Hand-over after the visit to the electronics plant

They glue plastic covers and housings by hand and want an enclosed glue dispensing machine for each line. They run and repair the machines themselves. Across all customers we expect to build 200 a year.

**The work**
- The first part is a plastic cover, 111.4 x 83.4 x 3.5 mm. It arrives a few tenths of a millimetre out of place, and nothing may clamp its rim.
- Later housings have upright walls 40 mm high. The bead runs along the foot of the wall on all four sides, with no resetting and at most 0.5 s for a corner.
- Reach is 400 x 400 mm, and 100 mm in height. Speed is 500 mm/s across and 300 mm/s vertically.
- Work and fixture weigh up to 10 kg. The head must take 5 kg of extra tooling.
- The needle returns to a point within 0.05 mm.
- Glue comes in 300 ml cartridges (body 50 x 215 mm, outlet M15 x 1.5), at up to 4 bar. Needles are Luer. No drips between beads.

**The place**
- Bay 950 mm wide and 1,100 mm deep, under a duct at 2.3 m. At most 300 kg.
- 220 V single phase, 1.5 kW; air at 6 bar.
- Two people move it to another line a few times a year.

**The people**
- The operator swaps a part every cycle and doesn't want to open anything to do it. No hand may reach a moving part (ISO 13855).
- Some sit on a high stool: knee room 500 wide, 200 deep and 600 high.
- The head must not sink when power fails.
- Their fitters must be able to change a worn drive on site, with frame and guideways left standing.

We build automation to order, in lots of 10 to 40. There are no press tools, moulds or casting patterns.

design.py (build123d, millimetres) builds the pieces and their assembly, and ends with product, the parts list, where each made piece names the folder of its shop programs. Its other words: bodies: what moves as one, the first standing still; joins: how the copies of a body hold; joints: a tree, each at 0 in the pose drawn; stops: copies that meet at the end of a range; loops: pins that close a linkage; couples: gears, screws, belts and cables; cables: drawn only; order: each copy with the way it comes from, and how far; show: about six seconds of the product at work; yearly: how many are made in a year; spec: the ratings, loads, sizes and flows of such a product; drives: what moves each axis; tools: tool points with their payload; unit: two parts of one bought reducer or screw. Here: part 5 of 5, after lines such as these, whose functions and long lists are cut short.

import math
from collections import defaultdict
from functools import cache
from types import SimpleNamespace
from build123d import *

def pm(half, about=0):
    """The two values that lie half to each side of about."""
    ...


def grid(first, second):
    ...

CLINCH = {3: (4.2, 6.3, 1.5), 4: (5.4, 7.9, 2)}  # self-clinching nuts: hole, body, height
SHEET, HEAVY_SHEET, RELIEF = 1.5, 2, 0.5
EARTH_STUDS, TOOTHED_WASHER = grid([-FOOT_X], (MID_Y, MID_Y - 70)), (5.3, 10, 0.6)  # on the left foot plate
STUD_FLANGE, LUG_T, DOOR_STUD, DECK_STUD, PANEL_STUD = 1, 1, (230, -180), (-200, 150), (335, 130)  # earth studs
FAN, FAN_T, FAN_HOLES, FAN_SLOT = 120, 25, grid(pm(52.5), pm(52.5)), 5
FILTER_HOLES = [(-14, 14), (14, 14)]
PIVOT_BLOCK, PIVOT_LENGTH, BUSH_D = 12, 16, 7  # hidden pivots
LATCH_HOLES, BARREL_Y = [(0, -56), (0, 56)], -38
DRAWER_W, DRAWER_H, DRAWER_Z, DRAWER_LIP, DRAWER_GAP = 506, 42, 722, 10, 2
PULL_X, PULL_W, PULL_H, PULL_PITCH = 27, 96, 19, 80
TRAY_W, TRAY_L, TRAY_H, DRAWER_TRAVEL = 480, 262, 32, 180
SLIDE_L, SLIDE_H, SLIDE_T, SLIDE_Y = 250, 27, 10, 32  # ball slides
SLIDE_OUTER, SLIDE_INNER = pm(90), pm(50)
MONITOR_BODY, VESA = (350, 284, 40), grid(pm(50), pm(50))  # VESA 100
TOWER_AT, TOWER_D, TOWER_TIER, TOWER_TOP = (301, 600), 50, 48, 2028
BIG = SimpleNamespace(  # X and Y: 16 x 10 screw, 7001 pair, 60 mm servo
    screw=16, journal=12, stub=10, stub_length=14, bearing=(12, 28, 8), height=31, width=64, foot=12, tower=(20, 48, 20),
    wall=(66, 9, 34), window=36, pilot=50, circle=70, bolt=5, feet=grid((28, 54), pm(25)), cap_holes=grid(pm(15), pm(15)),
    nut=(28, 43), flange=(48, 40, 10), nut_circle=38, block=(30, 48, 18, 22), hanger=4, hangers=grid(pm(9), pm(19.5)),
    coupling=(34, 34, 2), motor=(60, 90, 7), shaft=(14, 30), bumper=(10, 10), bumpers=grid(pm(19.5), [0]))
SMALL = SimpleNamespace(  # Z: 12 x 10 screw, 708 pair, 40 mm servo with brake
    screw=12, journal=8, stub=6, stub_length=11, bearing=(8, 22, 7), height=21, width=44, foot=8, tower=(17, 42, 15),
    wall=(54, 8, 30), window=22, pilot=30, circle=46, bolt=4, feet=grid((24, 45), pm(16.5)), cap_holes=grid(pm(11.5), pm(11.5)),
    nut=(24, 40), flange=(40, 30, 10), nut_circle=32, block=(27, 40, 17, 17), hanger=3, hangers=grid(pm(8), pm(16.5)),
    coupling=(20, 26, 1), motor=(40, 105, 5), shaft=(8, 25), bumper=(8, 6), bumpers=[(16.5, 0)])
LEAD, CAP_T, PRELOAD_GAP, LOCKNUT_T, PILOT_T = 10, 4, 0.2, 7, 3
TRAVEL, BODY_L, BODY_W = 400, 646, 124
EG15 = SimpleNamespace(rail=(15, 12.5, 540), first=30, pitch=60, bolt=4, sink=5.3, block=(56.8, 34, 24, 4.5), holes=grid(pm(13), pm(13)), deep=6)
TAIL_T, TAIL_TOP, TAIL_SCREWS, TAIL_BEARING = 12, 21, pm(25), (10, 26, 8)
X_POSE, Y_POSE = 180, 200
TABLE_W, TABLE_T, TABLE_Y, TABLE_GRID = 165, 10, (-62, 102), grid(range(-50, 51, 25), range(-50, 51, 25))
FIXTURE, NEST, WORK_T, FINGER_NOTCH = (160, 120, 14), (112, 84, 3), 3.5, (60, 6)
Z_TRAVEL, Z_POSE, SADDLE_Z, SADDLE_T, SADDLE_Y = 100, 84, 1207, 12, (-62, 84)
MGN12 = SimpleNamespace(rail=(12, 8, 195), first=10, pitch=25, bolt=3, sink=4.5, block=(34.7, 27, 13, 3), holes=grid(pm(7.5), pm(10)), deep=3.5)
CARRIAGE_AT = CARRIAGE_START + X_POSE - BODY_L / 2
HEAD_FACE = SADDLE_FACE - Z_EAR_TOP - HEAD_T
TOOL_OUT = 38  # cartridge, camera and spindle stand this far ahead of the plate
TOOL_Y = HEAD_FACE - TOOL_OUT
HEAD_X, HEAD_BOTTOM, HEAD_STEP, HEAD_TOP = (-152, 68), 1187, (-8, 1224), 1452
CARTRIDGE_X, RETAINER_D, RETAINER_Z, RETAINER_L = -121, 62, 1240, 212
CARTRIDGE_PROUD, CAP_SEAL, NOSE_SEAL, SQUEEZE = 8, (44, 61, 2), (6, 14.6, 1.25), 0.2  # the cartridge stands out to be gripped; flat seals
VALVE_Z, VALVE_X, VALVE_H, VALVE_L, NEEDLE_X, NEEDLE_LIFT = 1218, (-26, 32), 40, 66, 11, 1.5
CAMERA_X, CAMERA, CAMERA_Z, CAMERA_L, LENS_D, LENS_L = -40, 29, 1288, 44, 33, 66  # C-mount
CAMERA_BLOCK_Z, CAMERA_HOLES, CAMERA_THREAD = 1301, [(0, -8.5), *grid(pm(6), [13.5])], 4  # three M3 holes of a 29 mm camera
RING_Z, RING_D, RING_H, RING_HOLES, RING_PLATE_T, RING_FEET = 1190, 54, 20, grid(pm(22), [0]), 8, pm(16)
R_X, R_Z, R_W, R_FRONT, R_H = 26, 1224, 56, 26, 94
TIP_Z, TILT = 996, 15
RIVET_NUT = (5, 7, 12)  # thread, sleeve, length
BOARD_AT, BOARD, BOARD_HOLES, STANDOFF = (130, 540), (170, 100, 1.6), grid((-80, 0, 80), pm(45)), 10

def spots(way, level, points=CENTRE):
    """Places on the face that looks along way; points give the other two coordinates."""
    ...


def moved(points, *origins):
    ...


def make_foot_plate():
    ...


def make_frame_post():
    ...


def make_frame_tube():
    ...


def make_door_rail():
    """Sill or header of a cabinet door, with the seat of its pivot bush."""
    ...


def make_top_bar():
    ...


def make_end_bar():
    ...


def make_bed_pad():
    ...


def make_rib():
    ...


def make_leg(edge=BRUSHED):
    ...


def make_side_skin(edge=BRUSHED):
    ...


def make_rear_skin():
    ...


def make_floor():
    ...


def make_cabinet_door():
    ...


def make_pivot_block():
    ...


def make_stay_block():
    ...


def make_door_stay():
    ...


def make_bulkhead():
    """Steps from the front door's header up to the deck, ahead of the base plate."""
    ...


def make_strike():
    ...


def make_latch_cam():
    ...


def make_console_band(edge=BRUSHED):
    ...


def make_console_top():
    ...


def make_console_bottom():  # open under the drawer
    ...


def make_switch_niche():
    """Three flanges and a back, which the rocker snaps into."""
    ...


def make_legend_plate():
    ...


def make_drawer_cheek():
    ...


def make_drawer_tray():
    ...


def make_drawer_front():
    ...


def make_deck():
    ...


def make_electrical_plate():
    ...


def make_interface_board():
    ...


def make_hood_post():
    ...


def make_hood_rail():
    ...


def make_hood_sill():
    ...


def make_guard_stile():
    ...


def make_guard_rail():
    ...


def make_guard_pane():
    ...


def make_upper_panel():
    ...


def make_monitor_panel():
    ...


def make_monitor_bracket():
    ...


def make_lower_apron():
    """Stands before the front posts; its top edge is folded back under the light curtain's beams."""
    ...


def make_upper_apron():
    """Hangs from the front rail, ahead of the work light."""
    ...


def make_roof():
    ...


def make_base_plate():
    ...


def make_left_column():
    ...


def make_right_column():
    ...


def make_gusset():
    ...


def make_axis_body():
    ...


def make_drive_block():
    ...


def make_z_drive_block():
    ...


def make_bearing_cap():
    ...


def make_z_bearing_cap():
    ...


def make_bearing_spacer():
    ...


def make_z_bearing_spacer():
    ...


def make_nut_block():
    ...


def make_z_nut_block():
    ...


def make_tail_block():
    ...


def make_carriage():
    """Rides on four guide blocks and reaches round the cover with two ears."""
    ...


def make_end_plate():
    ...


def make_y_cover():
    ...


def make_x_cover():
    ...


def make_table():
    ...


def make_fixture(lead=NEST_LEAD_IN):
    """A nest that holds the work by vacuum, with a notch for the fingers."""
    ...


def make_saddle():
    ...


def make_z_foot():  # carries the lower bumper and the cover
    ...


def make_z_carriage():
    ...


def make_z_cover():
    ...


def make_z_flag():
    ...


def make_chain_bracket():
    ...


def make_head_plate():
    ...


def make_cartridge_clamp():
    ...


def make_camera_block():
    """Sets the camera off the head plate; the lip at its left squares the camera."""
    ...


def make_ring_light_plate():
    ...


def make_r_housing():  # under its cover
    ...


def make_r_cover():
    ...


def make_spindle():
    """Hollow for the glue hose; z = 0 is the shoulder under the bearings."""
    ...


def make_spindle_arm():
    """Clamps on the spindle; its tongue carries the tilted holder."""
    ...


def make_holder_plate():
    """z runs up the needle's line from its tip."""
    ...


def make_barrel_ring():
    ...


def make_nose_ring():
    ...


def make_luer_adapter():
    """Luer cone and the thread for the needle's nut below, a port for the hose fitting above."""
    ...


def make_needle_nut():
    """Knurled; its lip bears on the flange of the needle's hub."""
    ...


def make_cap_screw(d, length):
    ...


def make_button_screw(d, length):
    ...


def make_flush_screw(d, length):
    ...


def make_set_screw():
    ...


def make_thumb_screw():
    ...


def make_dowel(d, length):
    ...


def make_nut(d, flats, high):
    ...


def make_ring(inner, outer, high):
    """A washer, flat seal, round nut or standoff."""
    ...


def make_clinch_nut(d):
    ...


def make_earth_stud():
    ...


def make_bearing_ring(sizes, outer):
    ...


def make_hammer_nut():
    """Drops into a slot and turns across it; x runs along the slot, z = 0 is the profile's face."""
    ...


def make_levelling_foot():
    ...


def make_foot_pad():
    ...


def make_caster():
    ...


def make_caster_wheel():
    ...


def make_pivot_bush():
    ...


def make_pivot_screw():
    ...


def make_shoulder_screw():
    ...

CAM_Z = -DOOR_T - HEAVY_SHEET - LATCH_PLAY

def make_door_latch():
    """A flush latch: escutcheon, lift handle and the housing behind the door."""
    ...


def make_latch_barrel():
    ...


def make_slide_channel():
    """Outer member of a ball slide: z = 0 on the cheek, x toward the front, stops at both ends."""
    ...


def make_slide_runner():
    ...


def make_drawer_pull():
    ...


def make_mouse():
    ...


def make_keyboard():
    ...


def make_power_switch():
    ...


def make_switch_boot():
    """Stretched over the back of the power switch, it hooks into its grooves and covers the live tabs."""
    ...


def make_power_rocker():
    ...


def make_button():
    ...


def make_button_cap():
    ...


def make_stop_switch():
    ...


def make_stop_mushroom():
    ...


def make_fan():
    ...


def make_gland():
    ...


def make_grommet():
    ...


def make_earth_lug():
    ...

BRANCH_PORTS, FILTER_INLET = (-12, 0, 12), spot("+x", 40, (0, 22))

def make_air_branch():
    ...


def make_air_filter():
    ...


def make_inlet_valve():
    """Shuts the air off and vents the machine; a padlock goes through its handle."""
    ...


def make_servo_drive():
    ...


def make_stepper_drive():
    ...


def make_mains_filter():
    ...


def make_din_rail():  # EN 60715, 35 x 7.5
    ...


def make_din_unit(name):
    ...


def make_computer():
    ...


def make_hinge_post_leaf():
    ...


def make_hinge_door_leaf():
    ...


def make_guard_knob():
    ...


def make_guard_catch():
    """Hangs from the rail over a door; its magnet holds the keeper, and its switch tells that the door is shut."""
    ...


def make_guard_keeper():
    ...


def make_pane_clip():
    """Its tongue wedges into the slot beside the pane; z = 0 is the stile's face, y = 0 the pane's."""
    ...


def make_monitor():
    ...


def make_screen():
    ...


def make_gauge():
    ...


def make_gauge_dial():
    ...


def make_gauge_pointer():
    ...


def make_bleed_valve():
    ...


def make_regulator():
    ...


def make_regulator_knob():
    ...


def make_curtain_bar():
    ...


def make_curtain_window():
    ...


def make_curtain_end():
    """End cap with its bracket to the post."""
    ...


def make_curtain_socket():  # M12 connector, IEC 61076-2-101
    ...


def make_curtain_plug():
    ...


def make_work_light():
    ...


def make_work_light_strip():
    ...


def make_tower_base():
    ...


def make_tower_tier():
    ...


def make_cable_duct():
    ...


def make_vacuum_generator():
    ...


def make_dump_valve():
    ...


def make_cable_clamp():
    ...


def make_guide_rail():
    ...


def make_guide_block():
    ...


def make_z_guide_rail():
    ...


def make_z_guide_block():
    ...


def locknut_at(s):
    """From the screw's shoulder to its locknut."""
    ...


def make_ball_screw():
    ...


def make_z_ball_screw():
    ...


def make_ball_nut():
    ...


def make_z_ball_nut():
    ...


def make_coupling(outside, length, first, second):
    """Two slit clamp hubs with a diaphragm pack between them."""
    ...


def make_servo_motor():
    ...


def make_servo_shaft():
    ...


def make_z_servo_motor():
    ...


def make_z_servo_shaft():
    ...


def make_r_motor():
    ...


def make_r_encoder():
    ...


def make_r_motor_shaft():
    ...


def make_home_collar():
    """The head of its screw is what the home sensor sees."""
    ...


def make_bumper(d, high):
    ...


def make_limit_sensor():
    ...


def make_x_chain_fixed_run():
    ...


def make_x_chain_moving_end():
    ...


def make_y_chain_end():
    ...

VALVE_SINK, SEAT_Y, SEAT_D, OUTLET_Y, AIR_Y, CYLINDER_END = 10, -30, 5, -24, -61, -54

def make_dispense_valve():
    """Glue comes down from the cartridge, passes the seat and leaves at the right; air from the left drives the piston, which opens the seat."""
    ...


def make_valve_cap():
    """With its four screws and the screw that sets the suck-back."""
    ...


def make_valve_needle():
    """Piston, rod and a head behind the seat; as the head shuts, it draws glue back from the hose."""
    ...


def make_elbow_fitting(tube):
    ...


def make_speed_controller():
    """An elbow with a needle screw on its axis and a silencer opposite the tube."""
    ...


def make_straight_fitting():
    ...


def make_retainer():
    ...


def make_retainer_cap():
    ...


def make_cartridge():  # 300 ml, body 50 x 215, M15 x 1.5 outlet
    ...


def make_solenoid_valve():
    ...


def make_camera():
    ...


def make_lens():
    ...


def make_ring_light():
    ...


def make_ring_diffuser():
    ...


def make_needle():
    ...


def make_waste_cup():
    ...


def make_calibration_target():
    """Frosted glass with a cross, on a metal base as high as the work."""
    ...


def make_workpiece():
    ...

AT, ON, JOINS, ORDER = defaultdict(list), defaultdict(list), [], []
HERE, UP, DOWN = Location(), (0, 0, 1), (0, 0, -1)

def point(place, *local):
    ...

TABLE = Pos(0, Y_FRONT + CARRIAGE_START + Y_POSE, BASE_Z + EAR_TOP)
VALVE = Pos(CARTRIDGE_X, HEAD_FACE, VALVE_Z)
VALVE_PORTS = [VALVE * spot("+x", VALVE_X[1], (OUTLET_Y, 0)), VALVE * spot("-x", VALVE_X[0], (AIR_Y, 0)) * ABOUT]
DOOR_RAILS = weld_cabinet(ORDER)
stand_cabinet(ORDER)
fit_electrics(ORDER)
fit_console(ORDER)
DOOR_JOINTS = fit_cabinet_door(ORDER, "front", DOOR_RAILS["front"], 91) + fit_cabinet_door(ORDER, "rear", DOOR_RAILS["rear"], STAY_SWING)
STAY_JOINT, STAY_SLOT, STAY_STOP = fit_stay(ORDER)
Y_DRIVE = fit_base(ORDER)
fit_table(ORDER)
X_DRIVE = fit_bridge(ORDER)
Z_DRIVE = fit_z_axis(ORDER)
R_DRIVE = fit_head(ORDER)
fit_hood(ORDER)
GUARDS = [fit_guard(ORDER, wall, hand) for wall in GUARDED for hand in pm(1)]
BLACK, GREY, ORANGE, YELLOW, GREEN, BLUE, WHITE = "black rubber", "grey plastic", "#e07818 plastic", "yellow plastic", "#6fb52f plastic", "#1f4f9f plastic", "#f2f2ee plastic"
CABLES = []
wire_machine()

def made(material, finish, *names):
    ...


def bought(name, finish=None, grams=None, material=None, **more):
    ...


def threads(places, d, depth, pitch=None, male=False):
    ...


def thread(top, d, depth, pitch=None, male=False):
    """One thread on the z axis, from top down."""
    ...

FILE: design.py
def drive_pieces(s, prefix, screw_name, bearing, motor, grams):
    named = lambda piece: (prefix + piece) if prefix else piece[0].upper() + piece[1:]
    return {
        named("ball screw"): bought(screw_name, "steel", grams[0], "steel", threads=thread(locknut_at(s) + LOCKNUT_T, s.journal, LOCKNUT_T + 2, 1, True)),
        named("ball nut"): bought(screw_name, "steel", grams[1], "steel"),
        named("screw bearing inner ring"): bought(bearing, "steel", material="steel"),
        named("screw bearing outer ring"): bought(bearing, "steel", material="steel"),
        named("locknut"): bought(f"bearing locknut M{s.journal} x 1", "blackened steel", material="steel", threads=thread(LOCKNUT_T, s.journal, LOCKNUT_T, 1)),
        named("coupling"): bought(f"clamp-hub diaphragm coupling {s.coupling[0]} x {s.coupling[1]}, bores {s.stub} and {s.shaft[0]}", "aluminium", material="aluminium"),
        named("servo motor"): bought(motor, "black paint", grams[2], "aluminium"),
        named("servo shaft"): bought(motor, "steel", material="steel"),
        named("bumper"): bought(f"polyurethane buffer {s.bumper[0]} x {s.bumper[1]} with M3 stud", "#d89a30 plastic", material="TPU", threads=thread(0, 3, 4, male=True)),
    }


PAINT, BLACK_PLASTIC, BLACK_METAL = "#e8e8df paint", "black plastic", "black paint"
PIECES = {
    **made("mild steel S235", PAINT, "Foot plate", "Frame post", "Frame tube", "Bed pad", "Top bar", "End bar", "Door rail", "Pivot block", "Stay block"),
    **made("steel DC01", PAINT, "Leg", "Side skin", "Rear skin", "Floor", "Rib", "Strike", "Console bottom", "Console band", "Console top", "Switch niche", "Drawer cheek", "Drawer tray",
           "Drawer front", "Bulkhead", "Cabinet door", "Deck", "Monitor panel", "Monitor bracket", "Upper panel", "Roof", "X cover", "Y cover", "Z cover", "R cover"),
    **made("steel DC01", "zinc steel", "Latch cam", "Door stay", "Z flag", "Chain bracket"),
    **made("steel DC01", BLACK_METAL, "Lower apron", "Upper apron"),  # matt, so that they reflect less of the curtain's beams; to be tested with a 14 mm rod
    **made("galvanised steel DX51D", "zinc steel", "Electrical plate"),
    **made("aluminium 5052-H32", "#45444a paint", "Legend plate"),
    **made("aluminium 6063-T6", "anodised aluminium", "Hood post", "Hood rail", "Hood sill", "Guard stile", "Guard rail", "Axis body"),
    **made("aluminium 6061-T6", PAINT, "Left column", "Right column", "Gusset"),
    **made("aluminium 6061-T6", "anodised aluminium", "Base plate", "Drive block", "Z drive block", "Bearing cap", "Z bearing cap", "Nut block", "Z nut block", "Tail block", "Carriage", "End plate",
           "Table", "Saddle", "Z foot", "Z carriage", "Head plate", "Cartridge clamp", "R housing", "Spindle arm"),
    **made("aluminium 6061-T6", "black anodised", "Camera block", "Ring light plate", "Holder plate", "Barrel ring", "Nose ring"),
    **made("stainless steel 303", "stainless steel", "Spindle", "Bearing spacer", "Z bearing spacer", "Luer adapter"),
    **made("brass C360", "brass", "Needle nut"),
    **made("phenolic laminate", "#2f8a3c plastic", "Fixture"),
    **made("FR4", "green", "Interface board"),
    **made("acrylic", "clear", "Side pane"),
    "Rear pane": {"folder": "side_pane", "material": "acrylic", "finish": "#dedbd5 plastic"},
    **{name: bought(f"{dict(Cap='ISO4762', Button='ISO7380', Flush='ISO10642')[name.split()[0]]} {name.split()[-1]}") for name in AT if " screw M" in name},
    **{name: bought("ISO2338 " + name.split()[-1]) for name in AT if name.startswith("Dowel")},
    "Set screw": bought("ISO4026 M3x6"),
    **{f"Clinch nut M{d}": bought(f"CLINCH M{d}") for d in CLINCH},
    "Foot nut": bought("ISO4032 M16"),
    "Foot weld nut": bought("ISO4032 M16", PAINT),
    "Earth nut": bought("ISO4032 M5"),
    "Earth stud": bought("flanged earth weld stud M5 x 10", "steel", material="steel", threads=thread(10, 5, 10 - STUD_FLANGE, male=True)),
    "Cap seal": bought("flat seal 44 x 61 x 2, NBR", "black rubber", material="rubber"),
    "Nose seal": bought("flat seal 6 x 14.6 x 1.25, FKM", "black rubber", material="rubber"),
    "Rivet nut": bought("blind rivet nut M5, thin head", "zinc steel", material="steel", threads=thread(RIVET_NUT[2], RIVET_NUT[0], RIVET_NUT[2])),
    "Toothed washer": bought("toothed lock washer DIN 6798 M5", "zinc steel", material="steel"),
    "Earth lug": bought("earth ring terminal M5", "brass", material="brass"),
    "Grommet": bought("snap-in grommet 16", "black rubber", material="rubber"),
    "Thin nut": bought("ISO4035 M16x1.5"),
    "Standoff": bought(f"STANDOFF M3x{STANDOFF}"),
    "Cable gland": bought("GLAND M16"),
    "Tail bearing inner ring": bought("BEARING 6000"),
    "Tail bearing outer ring": bought("BEARING 6000"),
    "Thumb screw": bought("knurled thumb screw M3 x 8", BLACK_PLASTIC, 3, "steel", threads=thread(0, 3, 8, male=True)),
    "Hammer nut": bought("hammer nut M5 for slot 8", "zinc steel", material="steel", threads=thread(-0.4, 5, 6.6)),
    "Levelling foot": bought("levelling foot 100 x M16", "chrome", 520, "steel", threads=thread(150, 16, 90, male=True)),
    "Foot pad": bought("levelling foot 100 x M16", "black rubber", 80, "rubber"),
    "Caster": bought("swivel caster 75, 150 kg", "zinc steel", 380, "steel"),
    "Caster wheel": bought("swivel caster 75, 150 kg", BLACK_PLASTIC, 150, "PA6"),
    "Pivot bush": bought("flanged bronze bush 5 x 7 x 8", "bronze", material="bronze"),
    "Pivot screw": bought("door pivot screw M6 with a 5 mm journal", "zinc steel", material="steel", threads=thread(0, 6, PIVOT_LENGTH - 1, male=True)),
    "Shoulder screw": bought("shoulder screw DIN 923 M6 x 2.5", "zinc steel", material="steel", threads=thread(0, 6, 9, male=True)),
    "Door latch": bought("flush cabinet latch with lift handle", "chrome", 150, "zinc", threads=threads(spots("-z", 0, LATCH_HOLES), 3, 4.3)),
    "Latch barrel": bought("flush cabinet latch with lift handle", "chrome", 30, "zinc", threads=threads(spots("-z", CAM_Z - HEAVY_SHEET + 0.2), 5, 11.8)),
    "Slide channel": bought("ball drawer slide 27 x 250", "zinc steel", 130, "steel"),
    "Slide runner": bought("ball drawer slide 27 x 250", "zinc steel", 90, "steel", threads=threads(spots("+z", SLIDE_T, grid(SLIDE_INNER, [0])), 4, 6)),
    "Drawer pull": bought("bow handle 96", BLACK_PLASTIC, 20, "PA6", threads=threads(spots("-z", 0, grid(pm(PULL_PITCH / 2), [0])), 4, 10.5)),
    "Mouse": bought("USB mouse", BLACK_PLASTIC, 80, "ABS"),
    "Keyboard": bought("compact USB keyboard 290 x 110", BLACK_PLASTIC, 300, "ABS"),
    "Power switch": bought("lit rocker switch KCD4, 2 poles, 250 V 16 A", BLACK_PLASTIC, 14, "PA6"),
    "Power rocker": bought("lit rocker switch KCD4, 2 poles, 250 V 16 A", "#f0281e plastic", 2, "PC"),
    "Switch boot": bought("insulating terminal boot for a rocker switch 28 x 22", "black rubber", material="rubber"),
    "Push button": bought("green push button switch 22 mm, 24 V", "chrome", 35, "zinc", threads=thread(0, 22, 16, 1, True)),
    "Green cap": bought("green push button switch 22 mm, 24 V", "#14b888 plastic", 3, "PC"),
    "Reset button": bought("pale push button switch 22 mm, 24 V", "chrome", 35, "zinc", threads=thread(0, 22, 16, 1, True)),
    "Pale cap": bought("pale push button switch 22 mm, 24 V", "#c9dcd6 plastic", 3, "PC"),
    "Stop button": bought("emergency stop switch 22 mm, 2 NC contacts", "#f0b018 plastic", 40, "PA6", threads=thread(0, 22, 16, 1, True)),
    "Stop mushroom": bought("emergency stop switch 22 mm, 2 NC contacts", "#e8303c plastic", 12, "PC"),
    "Button nut": bought("ring nut M22 x 1", BLACK_PLASTIC, material="PA6", threads=thread(5, 22, 5, 1)),
    "Fan": bought("fan 120 x 25, 24 V 3 W", BLACK_PLASTIC, 150, "PBT-GF30", threads=threads(spots("-z", 0, FAN_HOLES), 4, FAN_T)),
    "Air filter": bought("air filter 1/4 inch, 5 micron, with drain", "grey paint", 220, "aluminium",
                         threads=threads(spots("-z", 0, FILTER_HOLES), 4, 10) + thread(-4, 13, 12, 1.337, True) + threads([FILTER_INLET], 13, 12, 1.337)),
    "Inlet valve": bought("lockable 3/2 shut-off valve G1/4, 8 mm tube", "red plastic", 90, "aluminium", threads=thread(0, 13, 10, 1.337, True)),
    "Air branch": bought("push-in branch fitting G1/4, 3 outlets for 6 mm tube", "white plastic", 25, "PBT-GF30", threads=threads(spots("-z", 0), 13, 12, 1.337)),
    "Servo drive": bought("AC servo drive 220 V, 2.8 A rated, 9 A peak, with two-channel STO, quick-stop input, dynamic brake and brake output", "#3a3d42 plastic", 900, "aluminium"),
    "Stepper drive": bought("closed-loop stepper drive 24 V 3 A, with two-channel STO", BLACK_PLASTIC, 280, "aluminium"),
    "Mains filter": bought("mains filter 250 V 10 A", "zinc steel", 250, "steel"),
    "DIN rail": bought("DIN rail 35 x 7.5", "zinc steel", material="steel"),
    "Breaker": bought("circuit breaker 2 poles C10, DIN rail clip", "white plastic", 220, "PA6"),
    "Contactor": bought("contactor 4 poles 12 A with mirror contact, 24 V coil with varistor, DIN rail clip", "grey plastic", 480, "PA6"),
    "Safety relay": bought("safety relay, 2 channels, 3 instant and 3 delayed contacts, manual reset with feedback loop, 24 V, DIN rail clip", "yellow plastic", 320, "PA6"),
    "Curtain relay": bought("safety relay for 2 OSSD, automatic reset, 10 ms, 2 instant and 2 delayed outputs, 24 V, DIN rail clip", "yellow plastic", 300, "PA6"),
    "Brake relay": bought("relay 24 V 6 A with varistor, DIN rail clip", "grey plastic", 60, "PA6"),
    "Power supply": bought("power supply 220 V to 24 V 6.5 A, DIN rail clip", "aluminium", 600, "aluminium"),
    "Light controller": bought("ring light controller 24 V, DIN rail clip", BLACK_PLASTIC, 200, "ABS"),
    "Terminal strip": bought("mains terminal blocks, 12 ways with bridges and end plates, DIN rail clip", "grey plastic", 200, "PA6"),
    "Earth terminals": bought("earth terminal blocks, 8 ways, DIN rail clip", GREEN, 200, "PA6"),
    "Control terminals": bought("24 V terminal blocks, 12 ways with bridges and end plates, DIN rail clip", BLUE, 200, "PA6"),
    "Computer": bought("industrial PC 220 V 150 W with 4-axis motion card", "#3a3d42 paint", 6500, "steel"),
    "Hinge post leaf": bought("torque hinge for 30 mm profile", "zinc steel", 30, "zinc"),
    "Hinge door leaf": bought("torque hinge for 30 mm profile", "zinc steel", 28, "zinc"),
    "Guard knob": bought("knob 25 with M5 stud", BLACK_PLASTIC, 10, "PA6", threads=thread(0, 5, 8, male=True)),
    "Guard catch": bought("magnetic door catch 40 N with safety switch, 2 contacts, for 30 mm profile", "grey plastic", 45, "PA6"),
    "Guard keeper": bought("keeper plate of a magnetic door catch", "zinc steel", material="steel"),
    "Pane clip": bought("pane clip for slot 8", "#d8d8dc plastic", material="PA6"),
    "Monitor": bought("17 inch monitor 220 V 25 W, VESA 100", "#2c2c30 plastic", 2600, "ABS", threads=threads(spots("-z", -MONITOR_BODY[2], VESA), 4, 10)),
    "Screen": bought("17 inch monitor 220 V 25 W, VESA 100", "#efe9d8 plastic", 500, "glass"),
    "Gauge": bought("panel pressure gauge 40, 1 MPa", "chrome", 70, "steel", threads=thread(0, 40, 24, 1.5, True)),
    "Gauge dial": bought("panel pressure gauge 40, 1 MPa", "#dfe6ea paint", 3, "aluminium"),
    "Gauge pointer": bought("panel pressure gauge 40, 1 MPa", BLACK_METAL, material="aluminium"),
    "Gauge nut": bought("ring nut M40 x 1.5", BLACK_PLASTIC, material="PA6", threads=thread(6, 40, 6, 1.5)),
    "Bleed valve": bought("panel 3/2 shut-off and bleed valve M10, 4 mm tube", BLACK_PLASTIC, 18, "brass", threads=thread(0, 10, 12, 1, True)),
    "Bleed valve nut": bought("ISO4035 M10x1"),
    "Regulator": bought("air regulator 0.05 to 0.85 MPa", "aluminium", 180, "aluminium", threads=thread(9 - SHEET, 30, 9, 1.5, True)),
    "Regulator knob": bought("air regulator 0.05 to 0.85 MPa", BLACK_PLASTIC, 15, "acetal (POM)"),
    "Glue regulator": bought("relieving air regulator 0.02 to 0.4 MPa", "aluminium", 180, "aluminium", threads=thread(9 - SHEET, 30, 9, 1.5, True)),
    "Glue regulator knob": bought("relieving air regulator 0.02 to 0.4 MPa", BLACK_PLASTIC, 15, "acetal (POM)"),
    "Regulator nut": bought("ring nut M30 x 1.5", BLACK_PLASTIC, material="PA6", threads=thread(6, 30, 6, 1.5)),
    "Curtain bar": bought("safety light curtain 320 mm, 14 mm resolution, 10 ms, 24 V, 2 OSSD", "#f2c214 paint", 330, "aluminium"),
    "Curtain window": bought("safety light curtain 320 mm, 14 mm resolution, 10 ms, 24 V, 2 OSSD", "#3c1418 plastic", 6, "acrylic"),
    "Curtain end": bought("safety light curtain 320 mm, 14 mm resolution, 10 ms, 24 V, 2 OSSD", BLACK_PLASTIC, 25, "PA6"),
    "Curtain socket": bought("safety light curtain 320 mm, 14 mm resolution, 10 ms, 24 V, 2 OSSD", BLACK_PLASTIC, material="brass", threads=thread(12, 12, 8, 1, True)),
    "Curtain plug": bought("M12 cable plug", BLACK_PLASTIC, 15, "PA6", threads=thread(8, 12, 8, 1)),
    "Work light": bought("LED bar light 24 V 8 W", "#8a979b paint", 220, "aluminium"),
    "Work light strip": bought("LED bar light 24 V 8 W", "white plastic", 20, "PC"),
    "Tower base": bought("signal tower 50, 3 LED tiers, 24 V", "aluminium", 200, "aluminium", threads=thread(0, 16, 12, 1.5, True)),
    **{f"Tower {tier} tier": bought("signal tower 50, 3 LED tiers, 24 V", colour + " plastic", 45, "PC") for tier, colour in (("green", "#1fa850"), ("yellow", "#f6a81c"), ("red", "#f4303c"))},
    "Cable duct": bought("slotted wiring duct 40 x 50 with lid", "#eef0f2 plastic", material="PVC"),
    "Vacuum generator": bought("vacuum ejector with 24 V solenoid", BLACK_PLASTIC, 70, "PA6"),
    "Dump valve": bought("3/2 solenoid valve 24 V 2.5 W, venting when off, 4 mm tube, with plug", BLACK_PLASTIC, 70, "aluminium"),
    "Cable clamp": bought("foam-lined strain relief clamp 90 x 16 for 12 leads", BLACK_PLASTIC, material="PA6"),
    "Guide rail": bought("linear guide EG15, profile rail 15 mm", "steel", 675, "steel"),
    "Guide block": bought("linear guide EG15, profile rail 15 mm", "steel", 150, "steel", threads=threads(spots("+z", EG15.block[2], EG15.holes), EG15.bolt, EG15.deep)),
    "Z guide rail": bought("linear guide MGN12, profile rail 12 mm", "steel", 127, "steel"),
    "Z guide block": bought("linear guide MGN12, profile rail 12 mm", "steel", 34, "steel", threads=threads(spots("+z", MGN12.block[2], MGN12.holes), MGN12.bolt, MGN12.deep)),
    **drive_pieces(BIG, "", "ball screw 1610, C5, lead 10", "angular contact ball bearing 7001", "AC servo motor 400 W, 1.27 N m, 3000 rpm, 17 bit encoder", (730, 190, 1110)),

    **drive_pieces(SMALL, "Z ", "ball screw 1210, C5, lead 10", "angular contact ball bearing 708", "AC servo motor 100 W, 0.32 N m, 3000 rpm, 17 bit encoder, 24 V brake 0.32 N m", (150, 120, 610)),
    "R motor": bought("hollow-shaft closed-loop stepper motor NEMA 17, 0.45 N m, with encoder", BLACK_METAL, 240, "steel"),
    "R encoder": bought("hollow-shaft closed-loop stepper motor NEMA 17, 0.45 N m, with encoder", "aluminium", 120, "aluminium"),
    "R motor shaft": bought("hollow-shaft closed-loop stepper motor NEMA 17, 0.45 N m, with encoder", "steel", material="steel"),
    "R coupling": bought("clamp-hub diaphragm coupling 20 x 28, bores 10 and 10", "aluminium", material="aluminium"),
    "Home collar": bought("shaft collar 10 x 20 x 8", "blackened steel", material="steel", threads=threads(spots("+y", 10), 4, 5)),
    "Limit sensor": bought("inductive limit sensor 24 V NPN, 5 mm", "#e0b020 plastic", 12, "ABS"),
    "X chain fixed run": bought("cable chain 15 x 35, R48", "#2c2e36 plastic", material="PA6"),
    "X chain moving end": bought("cable chain 15 x 35, R48", "#2c2e36 plastic", material="PA6"),
    "Y chain end": bought("cable chain 9 x 10, R22", BLACK_PLASTIC, material="PA6"),
    "Dispense valve": bought("suck-back dispensing valve with spring-return air cylinder, bore 20", "aluminium", 330, "aluminium",
                             threads=threads(spots("+z", VALVE_H / 2, [(0, -TOOL_OUT)]), 15, 11, 1.5) + threads([VALVE.inverse() * p for p in VALVE_PORTS], 5, 6)),
    "Valve cap": bought("suck-back dispensing valve with spring-return air cylinder, bore 20", "#b4b0b8 paint", 25, "aluminium"),
    "Valve needle": bought("suck-back dispensing valve with spring-return air cylinder, bore 20", "stainless steel", 10, "stainless steel"),
    "Elbow fitting": bought("push-in elbow fitting M5, 4 mm tube", "white plastic", 3, "PBT-GF30", threads=thread(0, 5, 4, male=True)),
    "Glue elbow": bought("push-in elbow fitting M5, 6 mm tube", "white plastic", 4, "PBT-GF30", threads=thread(0, 5, 4, male=True)),
    "Speed controller": bought("quick exhaust speed controller M5 with silencer, 4 mm tube", "white plastic", 7, "PBT-GF30", threads=thread(0, 5, 4, male=True)),
    "Straight fitting": bought("straight rotary push-in fitting M5, 6 mm tube", BLACK_PLASTIC, 4, "PBT-GF30", threads=thread(0, 5, 4, male=True)),
    "Retainer": bought("cartridge retainer 300 ml", "#38383c paint", 420, "aluminium", threads=thread(RETAINER_L, RETAINER_D, 18, 2, True)),
    "Retainer cap": bought("air cap for a 300 ml retainer", BLACK_METAL, 90, "aluminium", threads=thread(-4, RETAINER_D, 20, 2) + thread(10, 5, 10)),
    "Cartridge": bought("glue cartridge 300 ml, body 50 x 215, full", BLACK_PLASTIC, 360, "HDPE", threads=thread(-2, 15, 10, 1.5, True)),
    "Solenoid valve": bought("3/2 solenoid valve 24 V 2.5 W, 4 mm tube, with plug", "grey plastic", 60, "aluminium"),
    "Camera": bought("GigE camera 29 x 29, 5 MP, C-mount, PoE", BLACK_METAL, 70, "aluminium",
                     threads=threads(spots("+y", CAMERA / 2, moved(CAMERA_HOLES, (0, CAMERA_BLOCK_Z - CAMERA_Z))), 3, CAMERA_THREAD) + threads(spots("-z", -5), 25.4, 5, 0.794)),
    "Lens": bought("C-mount lens 35 mm", "#1c262c paint", 110, "aluminium", threads=thread(4, 25.4, 4, 0.794, True)),
    "Ring light": bought("LED ring light 54, 24 V 3 W", BLACK_METAL, 45, "aluminium", threads=threads(spots("+z", RING_H, RING_HOLES), 3, 6)),
    "Ring diffuser": bought("LED ring light 54, 24 V 3 W", "white plastic", 5, "PC"),
    "Needle": bought("Luer dispensing needle 20 G", "#e0b080 plastic", 1, "PP"),
    "Waste cup": bought("purge cup with M5 stud", "#f6f0dc plastic", material="PP", threads=thread(0, 5, 8, male=True)),
    "Calibration target": bought("camera calibration target", "aluminium", material="aluminium"),
    "Workpiece": bought("plastic cover to be glued", "#e6f2e6 plastic", material="PC", prop=True),
}


def thrust(torque):
    """Newtons at the nut for a motor torque in N m, at 90 per cent efficiency."""
    return round(torque * 2 * math.pi / (LEAD / 1000) * 0.9)


SCREW_AXES = (("x", X_DRIVE, "frame", "carriage", X_POSE, TRAVEL), ("y", Y_DRIVE, "frame", "table", Y_POSE, TRAVEL), ("z", Z_DRIVE, "carriage", "slide", Z_POSE, Z_TRAVEL))
TIP = (R_X, TOOL_Y, TIP_Z)
BEAD_GAP, BEAD, BEAD_CORNER = 0.5, (50, 35), 6


def over_work(x, y):
    """The X and Y moves that bring the needle over a point of the work."""
    return {"x": x - R_X, "y": TOOL_Y - TABLE.position.Y - y}


def bead():
    """A bead round the work's rim; the needle turns a quarter at each corner."""
    (x, y), c = BEAD, BEAD_CORNER
    sides = (((c - x, -y), (x - c, -y)), ((x, c - y), (x, y - c)), ((x - c, y), (c - x, y)), ((-x, y - c), (-x, c - y)))
    down = {"z": TABLE.position.Z + TABLE_T + FIXTURE[2] - NEST[2] + WORK_T + BEAD_GAP - TIP_Z}
    for k, (start, end) in enumerate(sides):
        yield {"move": {**over_work(*start), "r": 90 * k - 90}, "seconds": 0.4}
        if k == 0:
            yield from ({"move": down, "seconds": 0.45}, {"move": {"valve": NEEDLE_LIFT}, "seconds": 0.05})
        yield {"move": over_work(*end), "seconds": 0.4}
    yield from ({"move": over_work(*sides[0][0]), "seconds": 0.1}, {"move": {"valve": 0}, "seconds": 0.05})


if __name__ == "__main__":
    assembly = Compound(children=[
        *[at * make_foot_plate() for at in AT["Foot plate"]],  # Foot plate
        *[at * make_floor() for at in AT["Floor"]],  # Floor
        *[at * make_clinch_nut(4) for at in AT["Clinch nut M4"]],  # Clinch nut M4
        *[at * make_nut(16, 24, 14.8) for at in AT["Foot weld nut"]],  # Foot weld nut
        *[at * make_frame_post() for at in AT["Frame post"]],  # Frame post
        *[at * make_frame_tube() for at in AT["Frame tube"]],  # Frame tube
        *[at * make_bed_pad() for at in AT["Bed pad"]],  # Bed pad
        *[at * make_ring(*RIVET_NUT) for at in AT["Rivet nut"]],  # Rivet nut
        *[at * make_top_bar() for at in AT["Top bar"]],  # Top bar
        *[at * make_leg() for at in AT["Leg"]],  # Leg
        *[at * make_side_skin() for at in AT["Side skin"]],  # Side skin
        *[at * make_door_rail() for at in AT["Door rail"]],  # Door rail
        *[at * make_end_bar() for at in AT["End bar"]],  # End bar
        *[at * make_strike() for at in AT["Strike"]],  # Strike
        *[at * make_rear_skin() for at in AT["Rear skin"]],  # Rear skin
        *[at * make_console_bottom() for at in AT["Console bottom"]],  # Console bottom
        *[at * make_console_band() for at in AT["Console band"]],  # Console band
        *[at * make_switch_niche() for at in AT["Switch niche"]],  # Switch niche
        *[at * make_drawer_cheek() for at in AT["Drawer cheek"]],  # Drawer cheek
        *[at * make_console_top() for at in AT["Console top"]],  # Console top
        *[at * make_clinch_nut(3) for at in AT["Clinch nut M3"]],  # Clinch nut M3
        *[at * make_rib() for at in AT["Rib"]],  # Rib
        *[at * make_bulkhead() for at in AT["Bulkhead"]],  # Bulkhead
        *[at * make_caster() for at in AT["Caster"]],  # Caster
        *[at * make_caster_wheel() for at in AT["Caster wheel"]],  # Caster wheel
        *[at * make_levelling_foot() for at in AT["Levelling foot"]],  # Levelling foot
        *[at * make_foot_pad() for at in AT["Foot pad"]],  # Foot pad
        *[at * make_nut(16, 24, 14.8) for at in AT["Foot nut"]],  # Foot nut
        *[at * make_electrical_plate() for at in AT["Electrical plate"]],  # Electrical plate
        *[at * make_ring(3, 4.2, STANDOFF) for at in AT["Standoff"]],  # Standoff
        *[at * make_interface_board() for at in AT["Interface board"]],  # Interface board
        *[at * make_servo_drive() for at in AT["Servo drive"]],  # Servo drive
        *[at * make_stepper_drive() for at in AT["Stepper drive"]],  # Stepper drive
        *[at * make_mains_filter() for at in AT["Mains filter"]],  # Mains filter
        *[at * make_din_rail() for at in AT["DIN rail"]],  # DIN rail
        *[at * make_din_unit("Breaker") for at in AT["Breaker"]],  # Breaker
        *[at * make_din_unit("Contactor") for at in AT["Contactor"]],  # Contactor
        *[at * make_din_unit("Safety relay") for at in AT["Safety relay"]],  # Safety relay
        *[at * make_din_unit("Power supply") for at in AT["Power supply"]],  # Power supply
        *[at * make_din_unit("Light controller") for at in AT["Light controller"]],  # Light controller
        *[at * make_din_unit("Terminal strip") for at in AT["Terminal strip"]],  # Terminal strip
        *[at * make_din_unit("Earth terminals") for at in AT["Earth terminals"]],  # Earth terminals
        *[at * make_din_unit("Control terminals") for at in AT["Control terminals"]],  # Control terminals
        *[at * make_din_unit("Curtain relay") for at in AT["Curtain relay"]],  # Curtain relay
        *[at * make_din_unit("Brake relay") for at in AT["Brake relay"]],  # Brake relay
        *[at * make_earth_lug() for at in AT["Earth lug"]],  # Earth lug
        *[at * make_ring(*TOOTHED_WASHER) for at in AT["Toothed washer"]],  # Toothed washer
        *[at * make_computer() for at in AT["Computer"]],  # Computer
        *[at * make_fan() for at in AT["Fan"]],  # Fan
        *[at * make_gland() for at in AT["Cable gland"]],  # Cable gland
        *[at * make_nut(16, 24, 8) for at in AT["Thin nut"]],  # Thin nut
        *[at * make_air_filter() for at in AT["Air filter"]],  # Air filter
        *[at * make_inlet_valve() for at in AT["Inlet valve"]],  # Inlet valve
        *[at * make_air_branch() for at in AT["Air branch"]],  # Air branch
        *[at * make_legend_plate() for at in AT["Legend plate"]],  # Legend plate
        *[at * make_button() for at in AT["Push button"]],  # Push button
        *[at * make_button_cap() for at in AT["Green cap"]],  # Green cap
        *[at * make_ring(22, 28, 5) for at in AT["Button nut"]],  # Button nut
        *[at * make_button() for at in AT["Reset button"]],  # Reset button
        *[at * make_button_cap() for at in AT["Pale cap"]],  # Pale cap
        *[at * make_stop_switch() for at in AT["Stop button"]],  # Stop button
        *[at * make_stop_mushroom() for at in AT["Stop mushroom"]],  # Stop mushroom
        *[at * make_power_switch() for at in AT["Power switch"]],  # Power switch
        *[at * make_power_rocker() for at in AT["Power rocker"]],  # Power rocker
        *[at * make_switch_boot() for at in AT["Switch boot"]],  # Switch boot
        *[at * make_slide_channel() for at in AT["Slide channel"]],  # Slide channel
        *[at * make_slide_runner() for at in AT["Slide runner"]],  # Slide runner
        *[at * make_drawer_tray() for at in AT["Drawer tray"]],  # Drawer tray
        *[at * make_drawer_front() for at in AT["Drawer front"]],  # Drawer front
        *[at * make_drawer_pull() for at in AT["Drawer pull"]],  # Drawer pull
        *[at * make_grommet() for at in AT["Grommet"]],  # Grommet
        *[at * make_keyboard() for at in AT["Keyboard"]],  # Keyboard
        *[at * make_mouse() for at in AT["Mouse"]],  # Mouse
        *[at * make_cabinet_door() for at in AT["Cabinet door"]],  # Cabinet door
        *[at * make_earth_stud() for at in AT["Earth stud"]],  # Earth stud
        *[at * make_nut(5, 8, 4.7) for at in AT["Earth nut"]],  # Earth nut
        *[at * make_pivot_block() for at in AT["Pivot block"]],  # Pivot block
        *[at * make_stay_block() for at in AT["Stay block"]],  # Stay block
        *[at * make_door_stay() for at in AT["Door stay"]],  # Door stay
        *[at * make_shoulder_screw() for at in AT["Shoulder screw"]],  # Shoulder screw
        *[at * make_pivot_bush() for at in AT["Pivot bush"]],  # Pivot bush
        *[at * make_door_latch() for at in AT["Door latch"]],  # Door latch
        *[at * make_latch_barrel() for at in AT["Latch barrel"]],  # Latch barrel
        *[at * make_pivot_screw() for at in AT["Pivot screw"]],  # Pivot screw
        *[at * make_latch_cam() for at in AT["Latch cam"]],  # Latch cam
        *[at * make_base_plate() for at in AT["Base plate"]],  # Base plate
        *[at * make_axis_body() for at in AT["Axis body"]],  # Axis body
        *[at * make_guide_rail() for at in AT["Guide rail"]],  # Guide rail
        *[at * make_guide_block() for at in AT["Guide block"]],  # Guide block
        *[at * make_limit_sensor() for at in AT["Limit sensor"]],  # Limit sensor
        *[at * make_drive_block() for at in AT["Drive block"]],  # Drive block
        *[at * make_bearing_ring(BIG.bearing, False) for at in AT["Screw bearing inner ring"]],  # Screw bearing inner ring
        *[at * make_bearing_ring(BIG.bearing, True) for at in AT["Screw bearing outer ring"]],  # Screw bearing outer ring
        *[at * make_bearing_cap() for at in AT["Bearing cap"]],  # Bearing cap
        *[at * make_bumper(*BIG.bumper) for at in AT["Bumper"]],  # Bumper
        *[at * make_bumper(*SMALL.bumper) for at in AT["Z bumper"]],  # Z bumper
        *[at * make_nut_block() for at in AT["Nut block"]],  # Nut block
        *[at * make_ball_screw() for at in AT["Ball screw"]],  # Ball screw
        *[at * make_ball_nut() for at in AT["Ball nut"]],  # Ball nut
        *[at * make_bearing_spacer() for at in AT["Bearing spacer"]],  # Bearing spacer
        *[at * make_ring(BIG.journal, BIG.journal + 8, LOCKNUT_T) for at in AT["Locknut"]],  # Locknut
        *[at * make_coupling(*BIG.coupling[:2], BIG.stub, BIG.shaft[0]) for at in AT["Coupling"]],  # Coupling
        *[at * make_servo_motor() for at in AT["Servo motor"]],  # Servo motor
        *[at * make_servo_shaft() for at in AT["Servo shaft"]],  # Servo shaft
        *[at * make_bearing_ring(TAIL_BEARING, False) for at in AT["Tail bearing inner ring"]],  # Tail bearing inner ring
        *[at * make_bearing_ring(TAIL_BEARING, True) for at in AT["Tail bearing outer ring"]],  # Tail bearing outer ring
        *[at * make_tail_block() for at in AT["Tail block"]],  # Tail block
        *[at * make_end_plate() for at in AT["End plate"]],  # End plate
        *[at * make_left_column() for at in AT["Left column"]],  # Left column
        *[at * make_gusset() for at in AT["Gusset"]],  # Gusset
        *[at * make_right_column() for at in AT["Right column"]],  # Right column
        *[at * make_deck() for at in AT["Deck"]],  # Deck
        *[at * make_carriage() for at in AT["Carriage"]],  # Carriage
        *[at * make_y_cover() for at in AT["Y cover"]],  # Y cover
        *[at * make_table() for at in AT["Table"]],  # Table
        *[at * make_y_chain_end() for at in AT["Y chain end"]],  # Y chain end
        *[at * make_fixture() for at in AT["Fixture"]],  # Fixture
        *[at * make_elbow_fitting(4) for at in AT["Elbow fitting"]],  # Elbow fitting
        *[at * make_elbow_fitting(6) for at in AT["Glue elbow"]],  # Glue elbow
        *[at * make_speed_controller() for at in AT["Speed controller"]],  # Speed controller
        *[at * make_waste_cup() for at in AT["Waste cup"]],  # Waste cup
        *[at * make_calibration_target() for at in AT["Calibration target"]],  # Calibration target
        *[at * make_workpiece() for at in AT["Workpiece"]],  # Workpiece
        *[at * make_x_cover() for at in AT["X cover"]],  # X cover
        *[at * make_saddle() for at in AT["Saddle"]],  # Saddle
        *[at * make_z_guide_rail() for at in AT["Z guide rail"]],  # Z guide rail
        *[at * make_z_guide_block() for at in AT["Z guide block"]],  # Z guide block
        *[at * make_z_foot() for at in AT["Z foot"]],  # Z foot
        *[at * make_chain_bracket() for at in AT["Chain bracket"]],  # Chain bracket
        *[at * make_cable_clamp() for at in AT["Cable clamp"]],  # Cable clamp
        *[at * make_z_drive_block() for at in AT["Z drive block"]],  # Z drive block
        *[at * make_bearing_ring(SMALL.bearing, False) for at in AT["Z screw bearing inner ring"]],  # Z screw bearing inner ring
        *[at * make_bearing_ring(SMALL.bearing, True) for at in AT["Z screw bearing outer ring"]],  # Z screw bearing outer ring
        *[at * make_z_bearing_cap() for at in AT["Z bearing cap"]],  # Z bearing cap
        *[at * make_z_nut_block() for at in AT["Z nut block"]],  # Z nut block
        *[at * make_z_ball_screw() for at in AT["Z ball screw"]],  # Z ball screw
        *[at * make_z_ball_nut() for at in AT["Z ball nut"]],  # Z ball nut
        *[at * make_z_bearing_spacer() for at in AT["Z bearing spacer"]],  # Z bearing spacer
        *[at * make_ring(SMALL.journal, SMALL.journal + 8, LOCKNUT_T) for at in AT["Z locknut"]],  # Z locknut
        *[at * make_coupling(*SMALL.coupling[:2], SMALL.stub, SMALL.shaft[0]) for at in AT["Z coupling"]],  # Z coupling
        *[at * make_z_servo_motor() for at in AT["Z servo motor"]],  # Z servo motor
        *[at * make_z_servo_shaft() for at in AT["Z servo shaft"]],  # Z servo shaft
        *[at * make_z_carriage() for at in AT["Z carriage"]],  # Z carriage
        *[at * make_z_flag() for at in AT["Z flag"]],  # Z flag
        *[at * make_z_cover() for at in AT["Z cover"]],  # Z cover
        *[at * make_x_chain_fixed_run() for at in AT["X chain fixed run"]],  # X chain fixed run
        *[at * make_x_chain_moving_end() for at in AT["X chain moving end"]],  # X chain moving end
        *[at * make_head_plate() for at in AT["Head plate"]],  # Head plate
        *[at * make_r_housing() for at in AT["R housing"]],  # R housing
        *[at * make_spindle() for at in AT["Spindle"]],  # Spindle
        *[at * make_home_collar() for at in AT["Home collar"]],  # Home collar
        *[at * make_coupling(20, 28, BIG.stub, BIG.stub) for at in AT["R coupling"]],  # R coupling
        *[at * make_r_motor() for at in AT["R motor"]],  # R motor
        *[at * make_r_encoder() for at in AT["R encoder"]],  # R encoder
        *[at * make_r_motor_shaft() for at in AT["R motor shaft"]],  # R motor shaft
        *[at * make_r_cover() for at in AT["R cover"]],  # R cover
        *[at * make_cartridge_clamp() for at in AT["Cartridge clamp"]],  # Cartridge clamp
        *[at * make_camera_block() for at in AT["Camera block"]],  # Camera block
        *[at * make_camera() for at in AT["Camera"]],  # Camera
        *[at * make_lens() for at in AT["Lens"]],  # Lens
        *[at * make_ring_light() for at in AT["Ring light"]],  # Ring light
        *[at * make_ring_diffuser() for at in AT["Ring diffuser"]],  # Ring diffuser
        *[at * make_ring_light_plate() for at in AT["Ring light plate"]],  # Ring light plate
        *[at * make_dispense_valve() for at in AT["Dispense valve"]],  # Dispense valve
        *[at * make_valve_cap() for at in AT["Valve cap"]],  # Valve cap
        *[at * make_valve_needle() for at in AT["Valve needle"]],  # Valve needle
        *[at * make_solenoid_valve() for at in AT["Solenoid valve"]],  # Solenoid valve
        *[at * make_retainer() for at in AT["Retainer"]],  # Retainer
        *[at * make_ring(*NOSE_SEAL) for at in AT["Nose seal"]],  # Nose seal
        *[at * make_cartridge() for at in AT["Cartridge"]],  # Cartridge
        *[at * make_ring(*CAP_SEAL) for at in AT["Cap seal"]],  # Cap seal
        *[at * make_retainer_cap() for at in AT["Retainer cap"]],  # Retainer cap
        *[at * make_holder_plate() for at in AT["Holder plate"]],  # Holder plate
        *[at * make_barrel_ring() for at in AT["Barrel ring"]],  # Barrel ring
        *[at * make_nose_ring() for at in AT["Nose ring"]],  # Nose ring
        *[at * make_thumb_screw() for at in AT["Thumb screw"]],  # Thumb screw
        *[at * make_luer_adapter() for at in AT["Luer adapter"]],  # Luer adapter
        *[at * make_set_screw() for at in AT["Set screw"]],  # Set screw
        *[at * make_straight_fitting() for at in AT["Straight fitting"]],  # Straight fitting
        *[at * make_needle() for at in AT["Needle"]],  # Needle
        *[at * make_needle_nut() for at in AT["Needle nut"]],  # Needle nut
        *[at * make_spindle_arm() for at in AT["Spindle arm"]],  # Spindle arm
        *[at * make_hood_post() for at in AT["Hood post"]],  # Hood post
        *[at * make_hood_rail() for at in AT["Hood rail"]],  # Hood rail
        *[at * make_hammer_nut() for at in AT["Hammer nut"]],  # Hammer nut
        *[at * make_monitor_panel() for at in AT["Monitor panel"]],  # Monitor panel
        *[at * make_monitor_bracket() for at in AT["Monitor bracket"]],  # Monitor bracket
        *[at * make_monitor() for at in AT["Monitor"]],  # Monitor
        *[at * make_screen() for at in AT["Screen"]],  # Screen
        *[at * make_gauge() for at in AT["Gauge"]],  # Gauge
        *[at * make_gauge_dial() for at in AT["Gauge dial"]],  # Gauge dial
        *[at * make_gauge_pointer() for at in AT["Gauge pointer"]],  # Gauge pointer
        *[at * make_ring(40, 48, 6) for at in AT["Gauge nut"]],  # Gauge nut
        *[at * make_bleed_valve() for at in AT["Bleed valve"]],  # Bleed valve
        *[at * make_nut(10, 16, 5) for at in AT["Bleed valve nut"]],  # Bleed valve nut
        *[at * make_regulator() for at in AT["Regulator"]],  # Regulator
        *[at * make_regulator_knob() for at in AT["Regulator knob"]],  # Regulator knob
        *[at * make_regulator() for at in AT["Glue regulator"]],  # Glue regulator
        *[at * make_regulator_knob() for at in AT["Glue regulator knob"]],  # Glue regulator knob
        *[at * make_ring(30, 38, 6) for at in AT["Regulator nut"]],  # Regulator nut
        *[at * make_hood_sill() for at in AT["Hood sill"]],  # Hood sill
        *[at * make_upper_panel() for at in AT["Upper panel"]],  # Upper panel
        *[at * make_guard_catch() for at in AT["Guard catch"]],  # Guard catch
        *[at * make_curtain_bar() for at in AT["Curtain bar"]],  # Curtain bar
        *[at * make_curtain_window() for at in AT["Curtain window"]],  # Curtain window
        *[at * make_curtain_end() for at in AT["Curtain end"]],  # Curtain end
        *[at * make_curtain_socket() for at in AT["Curtain socket"]],  # Curtain socket
        *[at * make_curtain_plug() for at in AT["Curtain plug"]],  # Curtain plug
        *[at * make_work_light() for at in AT["Work light"]],  # Work light
        *[at * make_work_light_strip() for at in AT["Work light strip"]],  # Work light strip
        *[at * make_lower_apron() for at in AT["Lower apron"]],  # Lower apron
        *[at * make_upper_apron() for at in AT["Upper apron"]],  # Upper apron
        *[at * make_cable_duct() for at in AT["Cable duct"]],  # Cable duct
        *[at * make_vacuum_generator() for at in AT["Vacuum generator"]],  # Vacuum generator
        *[at * make_dump_valve() for at in AT["Dump valve"]],  # Dump valve
        *[at * make_roof() for at in AT["Roof"]],  # Roof
        *[at * make_tower_base() for at in AT["Tower base"]],  # Tower base
        *[at * make_tower_tier() for at in AT["Tower green tier"]],  # Tower green tier
        *[at * make_tower_tier() for at in AT["Tower yellow tier"]],  # Tower yellow tier
        *[at * make_tower_tier() for at in AT["Tower red tier"]],  # Tower red tier
        *[at * make_guard_stile() for at in AT["Guard stile"]],  # Guard stile
        *[at * make_guard_rail() for at in AT["Guard rail"]],  # Guard rail
        *[at * make_guard_pane() for at in AT["Side pane"]],  # Side pane
        *[at * make_pane_clip() for at in AT["Pane clip"]],  # Pane clip
        *[at * make_guard_knob() for at in AT["Guard knob"]],  # Guard knob
        *[at * make_guard_keeper() for at in AT["Guard keeper"]],  # Guard keeper
        *[at * make_hinge_post_leaf() for at in AT["Hinge post leaf"]],  # Hinge post leaf
        *[at * make_hinge_door_leaf() for at in AT["Hinge door leaf"]],  # Hinge door leaf
        *[at * make_guard_pane() for at in AT["Rear pane"]],  # Rear pane
        *[at * make_button_screw(3, 5) for at in AT["Button screw M3x5"]],  # Button screw M3x5
        *[at * make_button_screw(3, 6) for at in AT["Button screw M3x6"]],  # Button screw M3x6
        *[at * make_button_screw(3, 10) for at in AT["Button screw M3x10"]],  # Button screw M3x10
        *[at * make_button_screw(4, 6) for at in AT["Button screw M4x6"]],  # Button screw M4x6
        *[at * make_button_screw(4, 8) for at in AT["Button screw M4x8"]],  # Button screw M4x8
        *[at * make_button_screw(4, 10) for at in AT["Button screw M4x10"]],  # Button screw M4x10
        *[at * make_button_screw(4, 12) for at in AT["Button screw M4x12"]],  # Button screw M4x12
        *[at * make_button_screw(5, 10) for at in AT["Button screw M5x10"]],  # Button screw M5x10
        *[at * make_button_screw(5, 12) for at in AT["Button screw M5x12"]],  # Button screw M5x12
        *[at * make_button_screw(5, 20) for at in AT["Button screw M5x20"]],  # Button screw M5x20
        *[at * make_button_screw(8, 10) for at in AT["Button screw M8x10"]],  # Button screw M8x10
        *[at * make_button_screw(8, 20) for at in AT["Button screw M8x20"]],  # Button screw M8x20
        *[at * make_cap_screw(3, 12) for at in AT["Cap screw M3x12"]],  # Cap screw M3x12
        *[at * make_cap_screw(3, 16) for at in AT["Cap screw M3x16"]],  # Cap screw M3x16
        *[at * make_cap_screw(3, 25) for at in AT["Cap screw M3x25"]],  # Cap screw M3x25
        *[at * make_cap_screw(3, 30) for at in AT["Cap screw M3x30"]],  # Cap screw M3x30
        *[at * make_cap_screw(3, 35) for at in AT["Cap screw M3x35"]],  # Cap screw M3x35
        *[at * make_cap_screw(4, 6) for at in AT["Cap screw M4x6"]],  # Cap screw M4x6
        *[at * make_cap_screw(4, 12) for at in AT["Cap screw M4x12"]],  # Cap screw M4x12
        *[at * make_cap_screw(4, 16) for at in AT["Cap screw M4x16"]],  # Cap screw M4x16
        *[at * make_cap_screw(4, 20) for at in AT["Cap screw M4x20"]],  # Cap screw M4x20
        *[at * make_cap_screw(4, 65) for at in AT["Cap screw M4x65"]],  # Cap screw M4x65
        *[at * make_cap_screw(5, 16) for at in AT["Cap screw M5x16"]],  # Cap screw M5x16
        *[at * make_cap_screw(5, 20) for at in AT["Cap screw M5x20"]],  # Cap screw M5x20
        *[at * make_cap_screw(5, 25) for at in AT["Cap screw M5x25"]],  # Cap screw M5x25
        *[at * make_cap_screw(6, 10) for at in AT["Cap screw M6x10"]],  # Cap screw M6x10
        *[at * make_cap_screw(6, 25) for at in AT["Cap screw M6x25"]],  # Cap screw M6x25
        *[at * make_cap_screw(6, 30) for at in AT["Cap screw M6x30"]],  # Cap screw M6x30
        *[at * make_cap_screw(6, 60) for at in AT["Cap screw M6x60"]],  # Cap screw M6x60
        *[at * make_cap_screw(8, 20) for at in AT["Cap screw M8x20"]],  # Cap screw M8x20
        *[at * make_cap_screw(8, 35) for at in AT["Cap screw M8x35"]],  # Cap screw M8x35
        *[at * make_dowel(3, 10) for at in AT["Dowel 3x10"]],  # Dowel 3x10
        *[at * make_dowel(4, 16) for at in AT["Dowel 4x16"]],  # Dowel 4x16
        *[at * make_dowel(5, 16) for at in AT["Dowel 5x16"]],  # Dowel 5x16
        *[at * make_dowel(6, 20) for at in AT["Dowel 6x20"]],  # Dowel 6x20
        *[at * make_dowel(6, 40) for at in AT["Dowel 6x40"]],  # Dowel 6x40
        *[at * make_flush_screw(3, 6) for at in AT["Flush screw M3x6"]],  # Flush screw M3x6
        *[at * make_flush_screw(3, 8) for at in AT["Flush screw M3x8"]],  # Flush screw M3x8
        *[at * make_flush_screw(5, 12) for at in AT["Flush screw M5x12"]],  # Flush screw M5x12
    ])

product = {
    "name": "Enclosed glue dispensing machine, gantry robot",
    "yearly": 200,
    "pieces": PIECES,
    "bodies": {"frame": ON["frame"], **ON},
    # The screws of the axes and the head get medium thread lock; the base plate is shimmed flat on its pads
    "joins": JOINS,
    # X, Y and Z end at their limit sensors, with buffers beyond; the control keeps R to one turn, and the rotary fitting keeps the hose from twisting
    "joints": [
        *({"name": axis, "type": "slide", "on": fixed, "moves": moving, "at": drive.at, "axis": drive.axis, "range": [-pose, travel - pose]} for axis, drive, fixed, moving, pose, travel in SCREW_AXES),
        *({"name": axis + " screw", "type": "hinge", "on": fixed, "moves": axis + " screw", "at": drive.at, "axis": drive.axis} for axis, drive, fixed, *_ in SCREW_AXES),
        {"name": "r", "type": "hinge", "on": "slide", "moves": "spindle", "at": (R_X, TOOL_Y, R_Z), "axis": UP, "range": [-180, 180]},
        {"name": "valve", "type": "slide", "on": "slide", "moves": "needle", "at": point(VALVE, NEEDLE_X, SEAT_Y, 0), "axis": (0, 1, 0), "range": [0, NEEDLE_LIFT]},
        {"name": "drawer", "type": "slide", "on": "frame", "moves": "drawer", "at": (0, SLIDE_Y, DRAWER_Z), "axis": (0, -1, 0), "range": [0, DRAWER_TRAVEL]},
        *DOOR_JOINTS,
        STAY_JOINT,
        *(joint for joint, _ in GUARDS),
    ],
    "stops": [
        *({"joint": "drawer", "at": at, "between": ["Slide runner-1", "Slide channel-1"]} for at in (0, DRAWER_TRAVEL)),
        *({"joint": "valve", "at": at, "between": ["Valve needle-1", "Dispense valve-1"]} for at in (0, NEEDLE_LIFT)),
        STAY_STOP,
        *(stop for _, stops in GUARDS for stop in stops),
    ],
    "loops": [STAY_SLOT],
    "couples": [{"follows": axis + " screw", "drive": axis, "ratio": -360 / LEAD, "between": [drive.screw, drive.nut], "unit": True} for axis, drive, *_ in SCREW_AXES],
    "drives": [
        {"joint": "x", "by": X_DRIVE.motor, "rated": thrust(1.27), "peak": thrust(3.8), "speed": 500},
        {"joint": "y", "by": Y_DRIVE.motor, "rated": thrust(1.27), "peak": thrust(3.8), "speed": 500},
        {"joint": "z", "by": Z_DRIVE.motor, "rated": thrust(0.32), "peak": thrust(0.95), "speed": 300, "brake": True},
        {"joint": "r", "by": R_DRIVE, "rated": 0.3, "peak": 0.45, "speed": 360},
        {"joint": "valve", "by": ["Dispense valve-1", "Valve needle-1"], "rated": 120, "peak": 180, "speed": 150},
    ],
    "tools": [{"on": "Head plate-1", "at": (CARRIAGE_AT, HEAD_FACE, HEAD_STEP[1]), "payload_kg": 5}, {"on": "Needle-1", "at": TIP, "payload_kg": 0.05},
              {"on": "Fixture-1", "at": point(TABLE, 0, 0, TABLE_T + FIXTURE[2] - NEST[2]), "payload_kg": 10}],
    # Mains, 220 V 10 A: gland, breaker, filter, terminal strip (mains only); from there the PC, the monitor, the contactors, and through the rocker the 24 V supply.
    # Earth: from the gland to its own stud on the left foot plate, and from a second stud to the earth terminals; these take the deck, the hood's panel, both doors and the mains cables' earth cores.
    # Drive rail, 220 V behind two contactors in series: three like drives, set to 2.8 A (9 A peak) for X and Y and to 1.1 A (3.3 A peak) for Z, each with a motor and an encoder cable.
    # 24 V 6.5 A on the control terminals: interface board (2 A), both safety relays, light controller, two fans; stepper drive (2 A) through the contactors' fourth poles.
    # Stop, two channels: the stop button and the six door switches lie in series on the safety relay; the pale button resets it through both contactors' mirror contacts.
    # Its instant contacts trip the curtain relay, and so call the quick stop of all drives.
    # Its delayed contacts, set to 0.1 s, drop both contactors and the safe 24 V rail, so that the Z brake grips, the glue valve shuts and the cartridge is vented.
    # On a power failure the drives' dynamic brakes slow X and Y.
    # Light curtain, on the curtain relay: quick stop of all drives at once, safe torque off 50 ms later; the drives stay powered and keep their positions.
    # Z brake, 24 V 0.3 A: from the safe rail through the brake relay, which the Z drive holds only while its motor has torque.
    # Board inputs: six limit sensors, R home sensor, safety relay, seven buttons. Board outputs: dump valve, glue solenoid, vacuum ejector, light trigger, three tower tiers, work light.
    # PC: the motion card steps the four drives and reads the board; the camera is on PoE, and measures the needle's tip at each quarter turn of R; monitor, keyboard and mouse.
    # Air, 0.6 MPa: lockable inlet valve, filter, branch; each regulator feeds its line through the shut-off and bleed valve above it; the ejector makes the fixture's vacuum.
    # The left line goes through the dump valve to the cartridge, the right one through the solenoid to the glue valve.
    # Glue, 0.1 to 0.4 MPa: cartridge, suck-back valve, white PTFE hose 6 x 2 through the R motor and the spindle, rotary fitting, Luer adapter, needle.
    "cables": CABLES,
    # Welded groups are powder coated before the first screwed piece goes on; clinch nuts are pressed in on the bench
    "order": ORDER,
    "show": [
        {"move": {"y": -Y_POSE, "x": -150, "z": Z_TRAVEL - Z_POSE}, "seconds": 0.7},
        {"move": {**over_work(R_X - CAMERA_X, 0), "z": 0}, "seconds": 1.1},
        *bead(),
        {"move": {"z": 0}, "seconds": 0.45},
        {"move": {"x": 0, "y": 0, "r": 0}, "seconds": 0.8},
    ],
    "spec": {
        "size": [None, None, TOWER_TOP], "grams": 240000, "volts": 220, "watts": 1500,
        "flows": [{"of": "glue", "bar": 4, "in": point(VALVE, 0, -TOOL_OUT, 6), "out": point(VALVE, VALVE_X[1] - 8, OUTLET_Y, 0), "open": {"valve": NEEDLE_LIFT}, "shut": {"valve": 0}, "bore": 1}],
    },
}
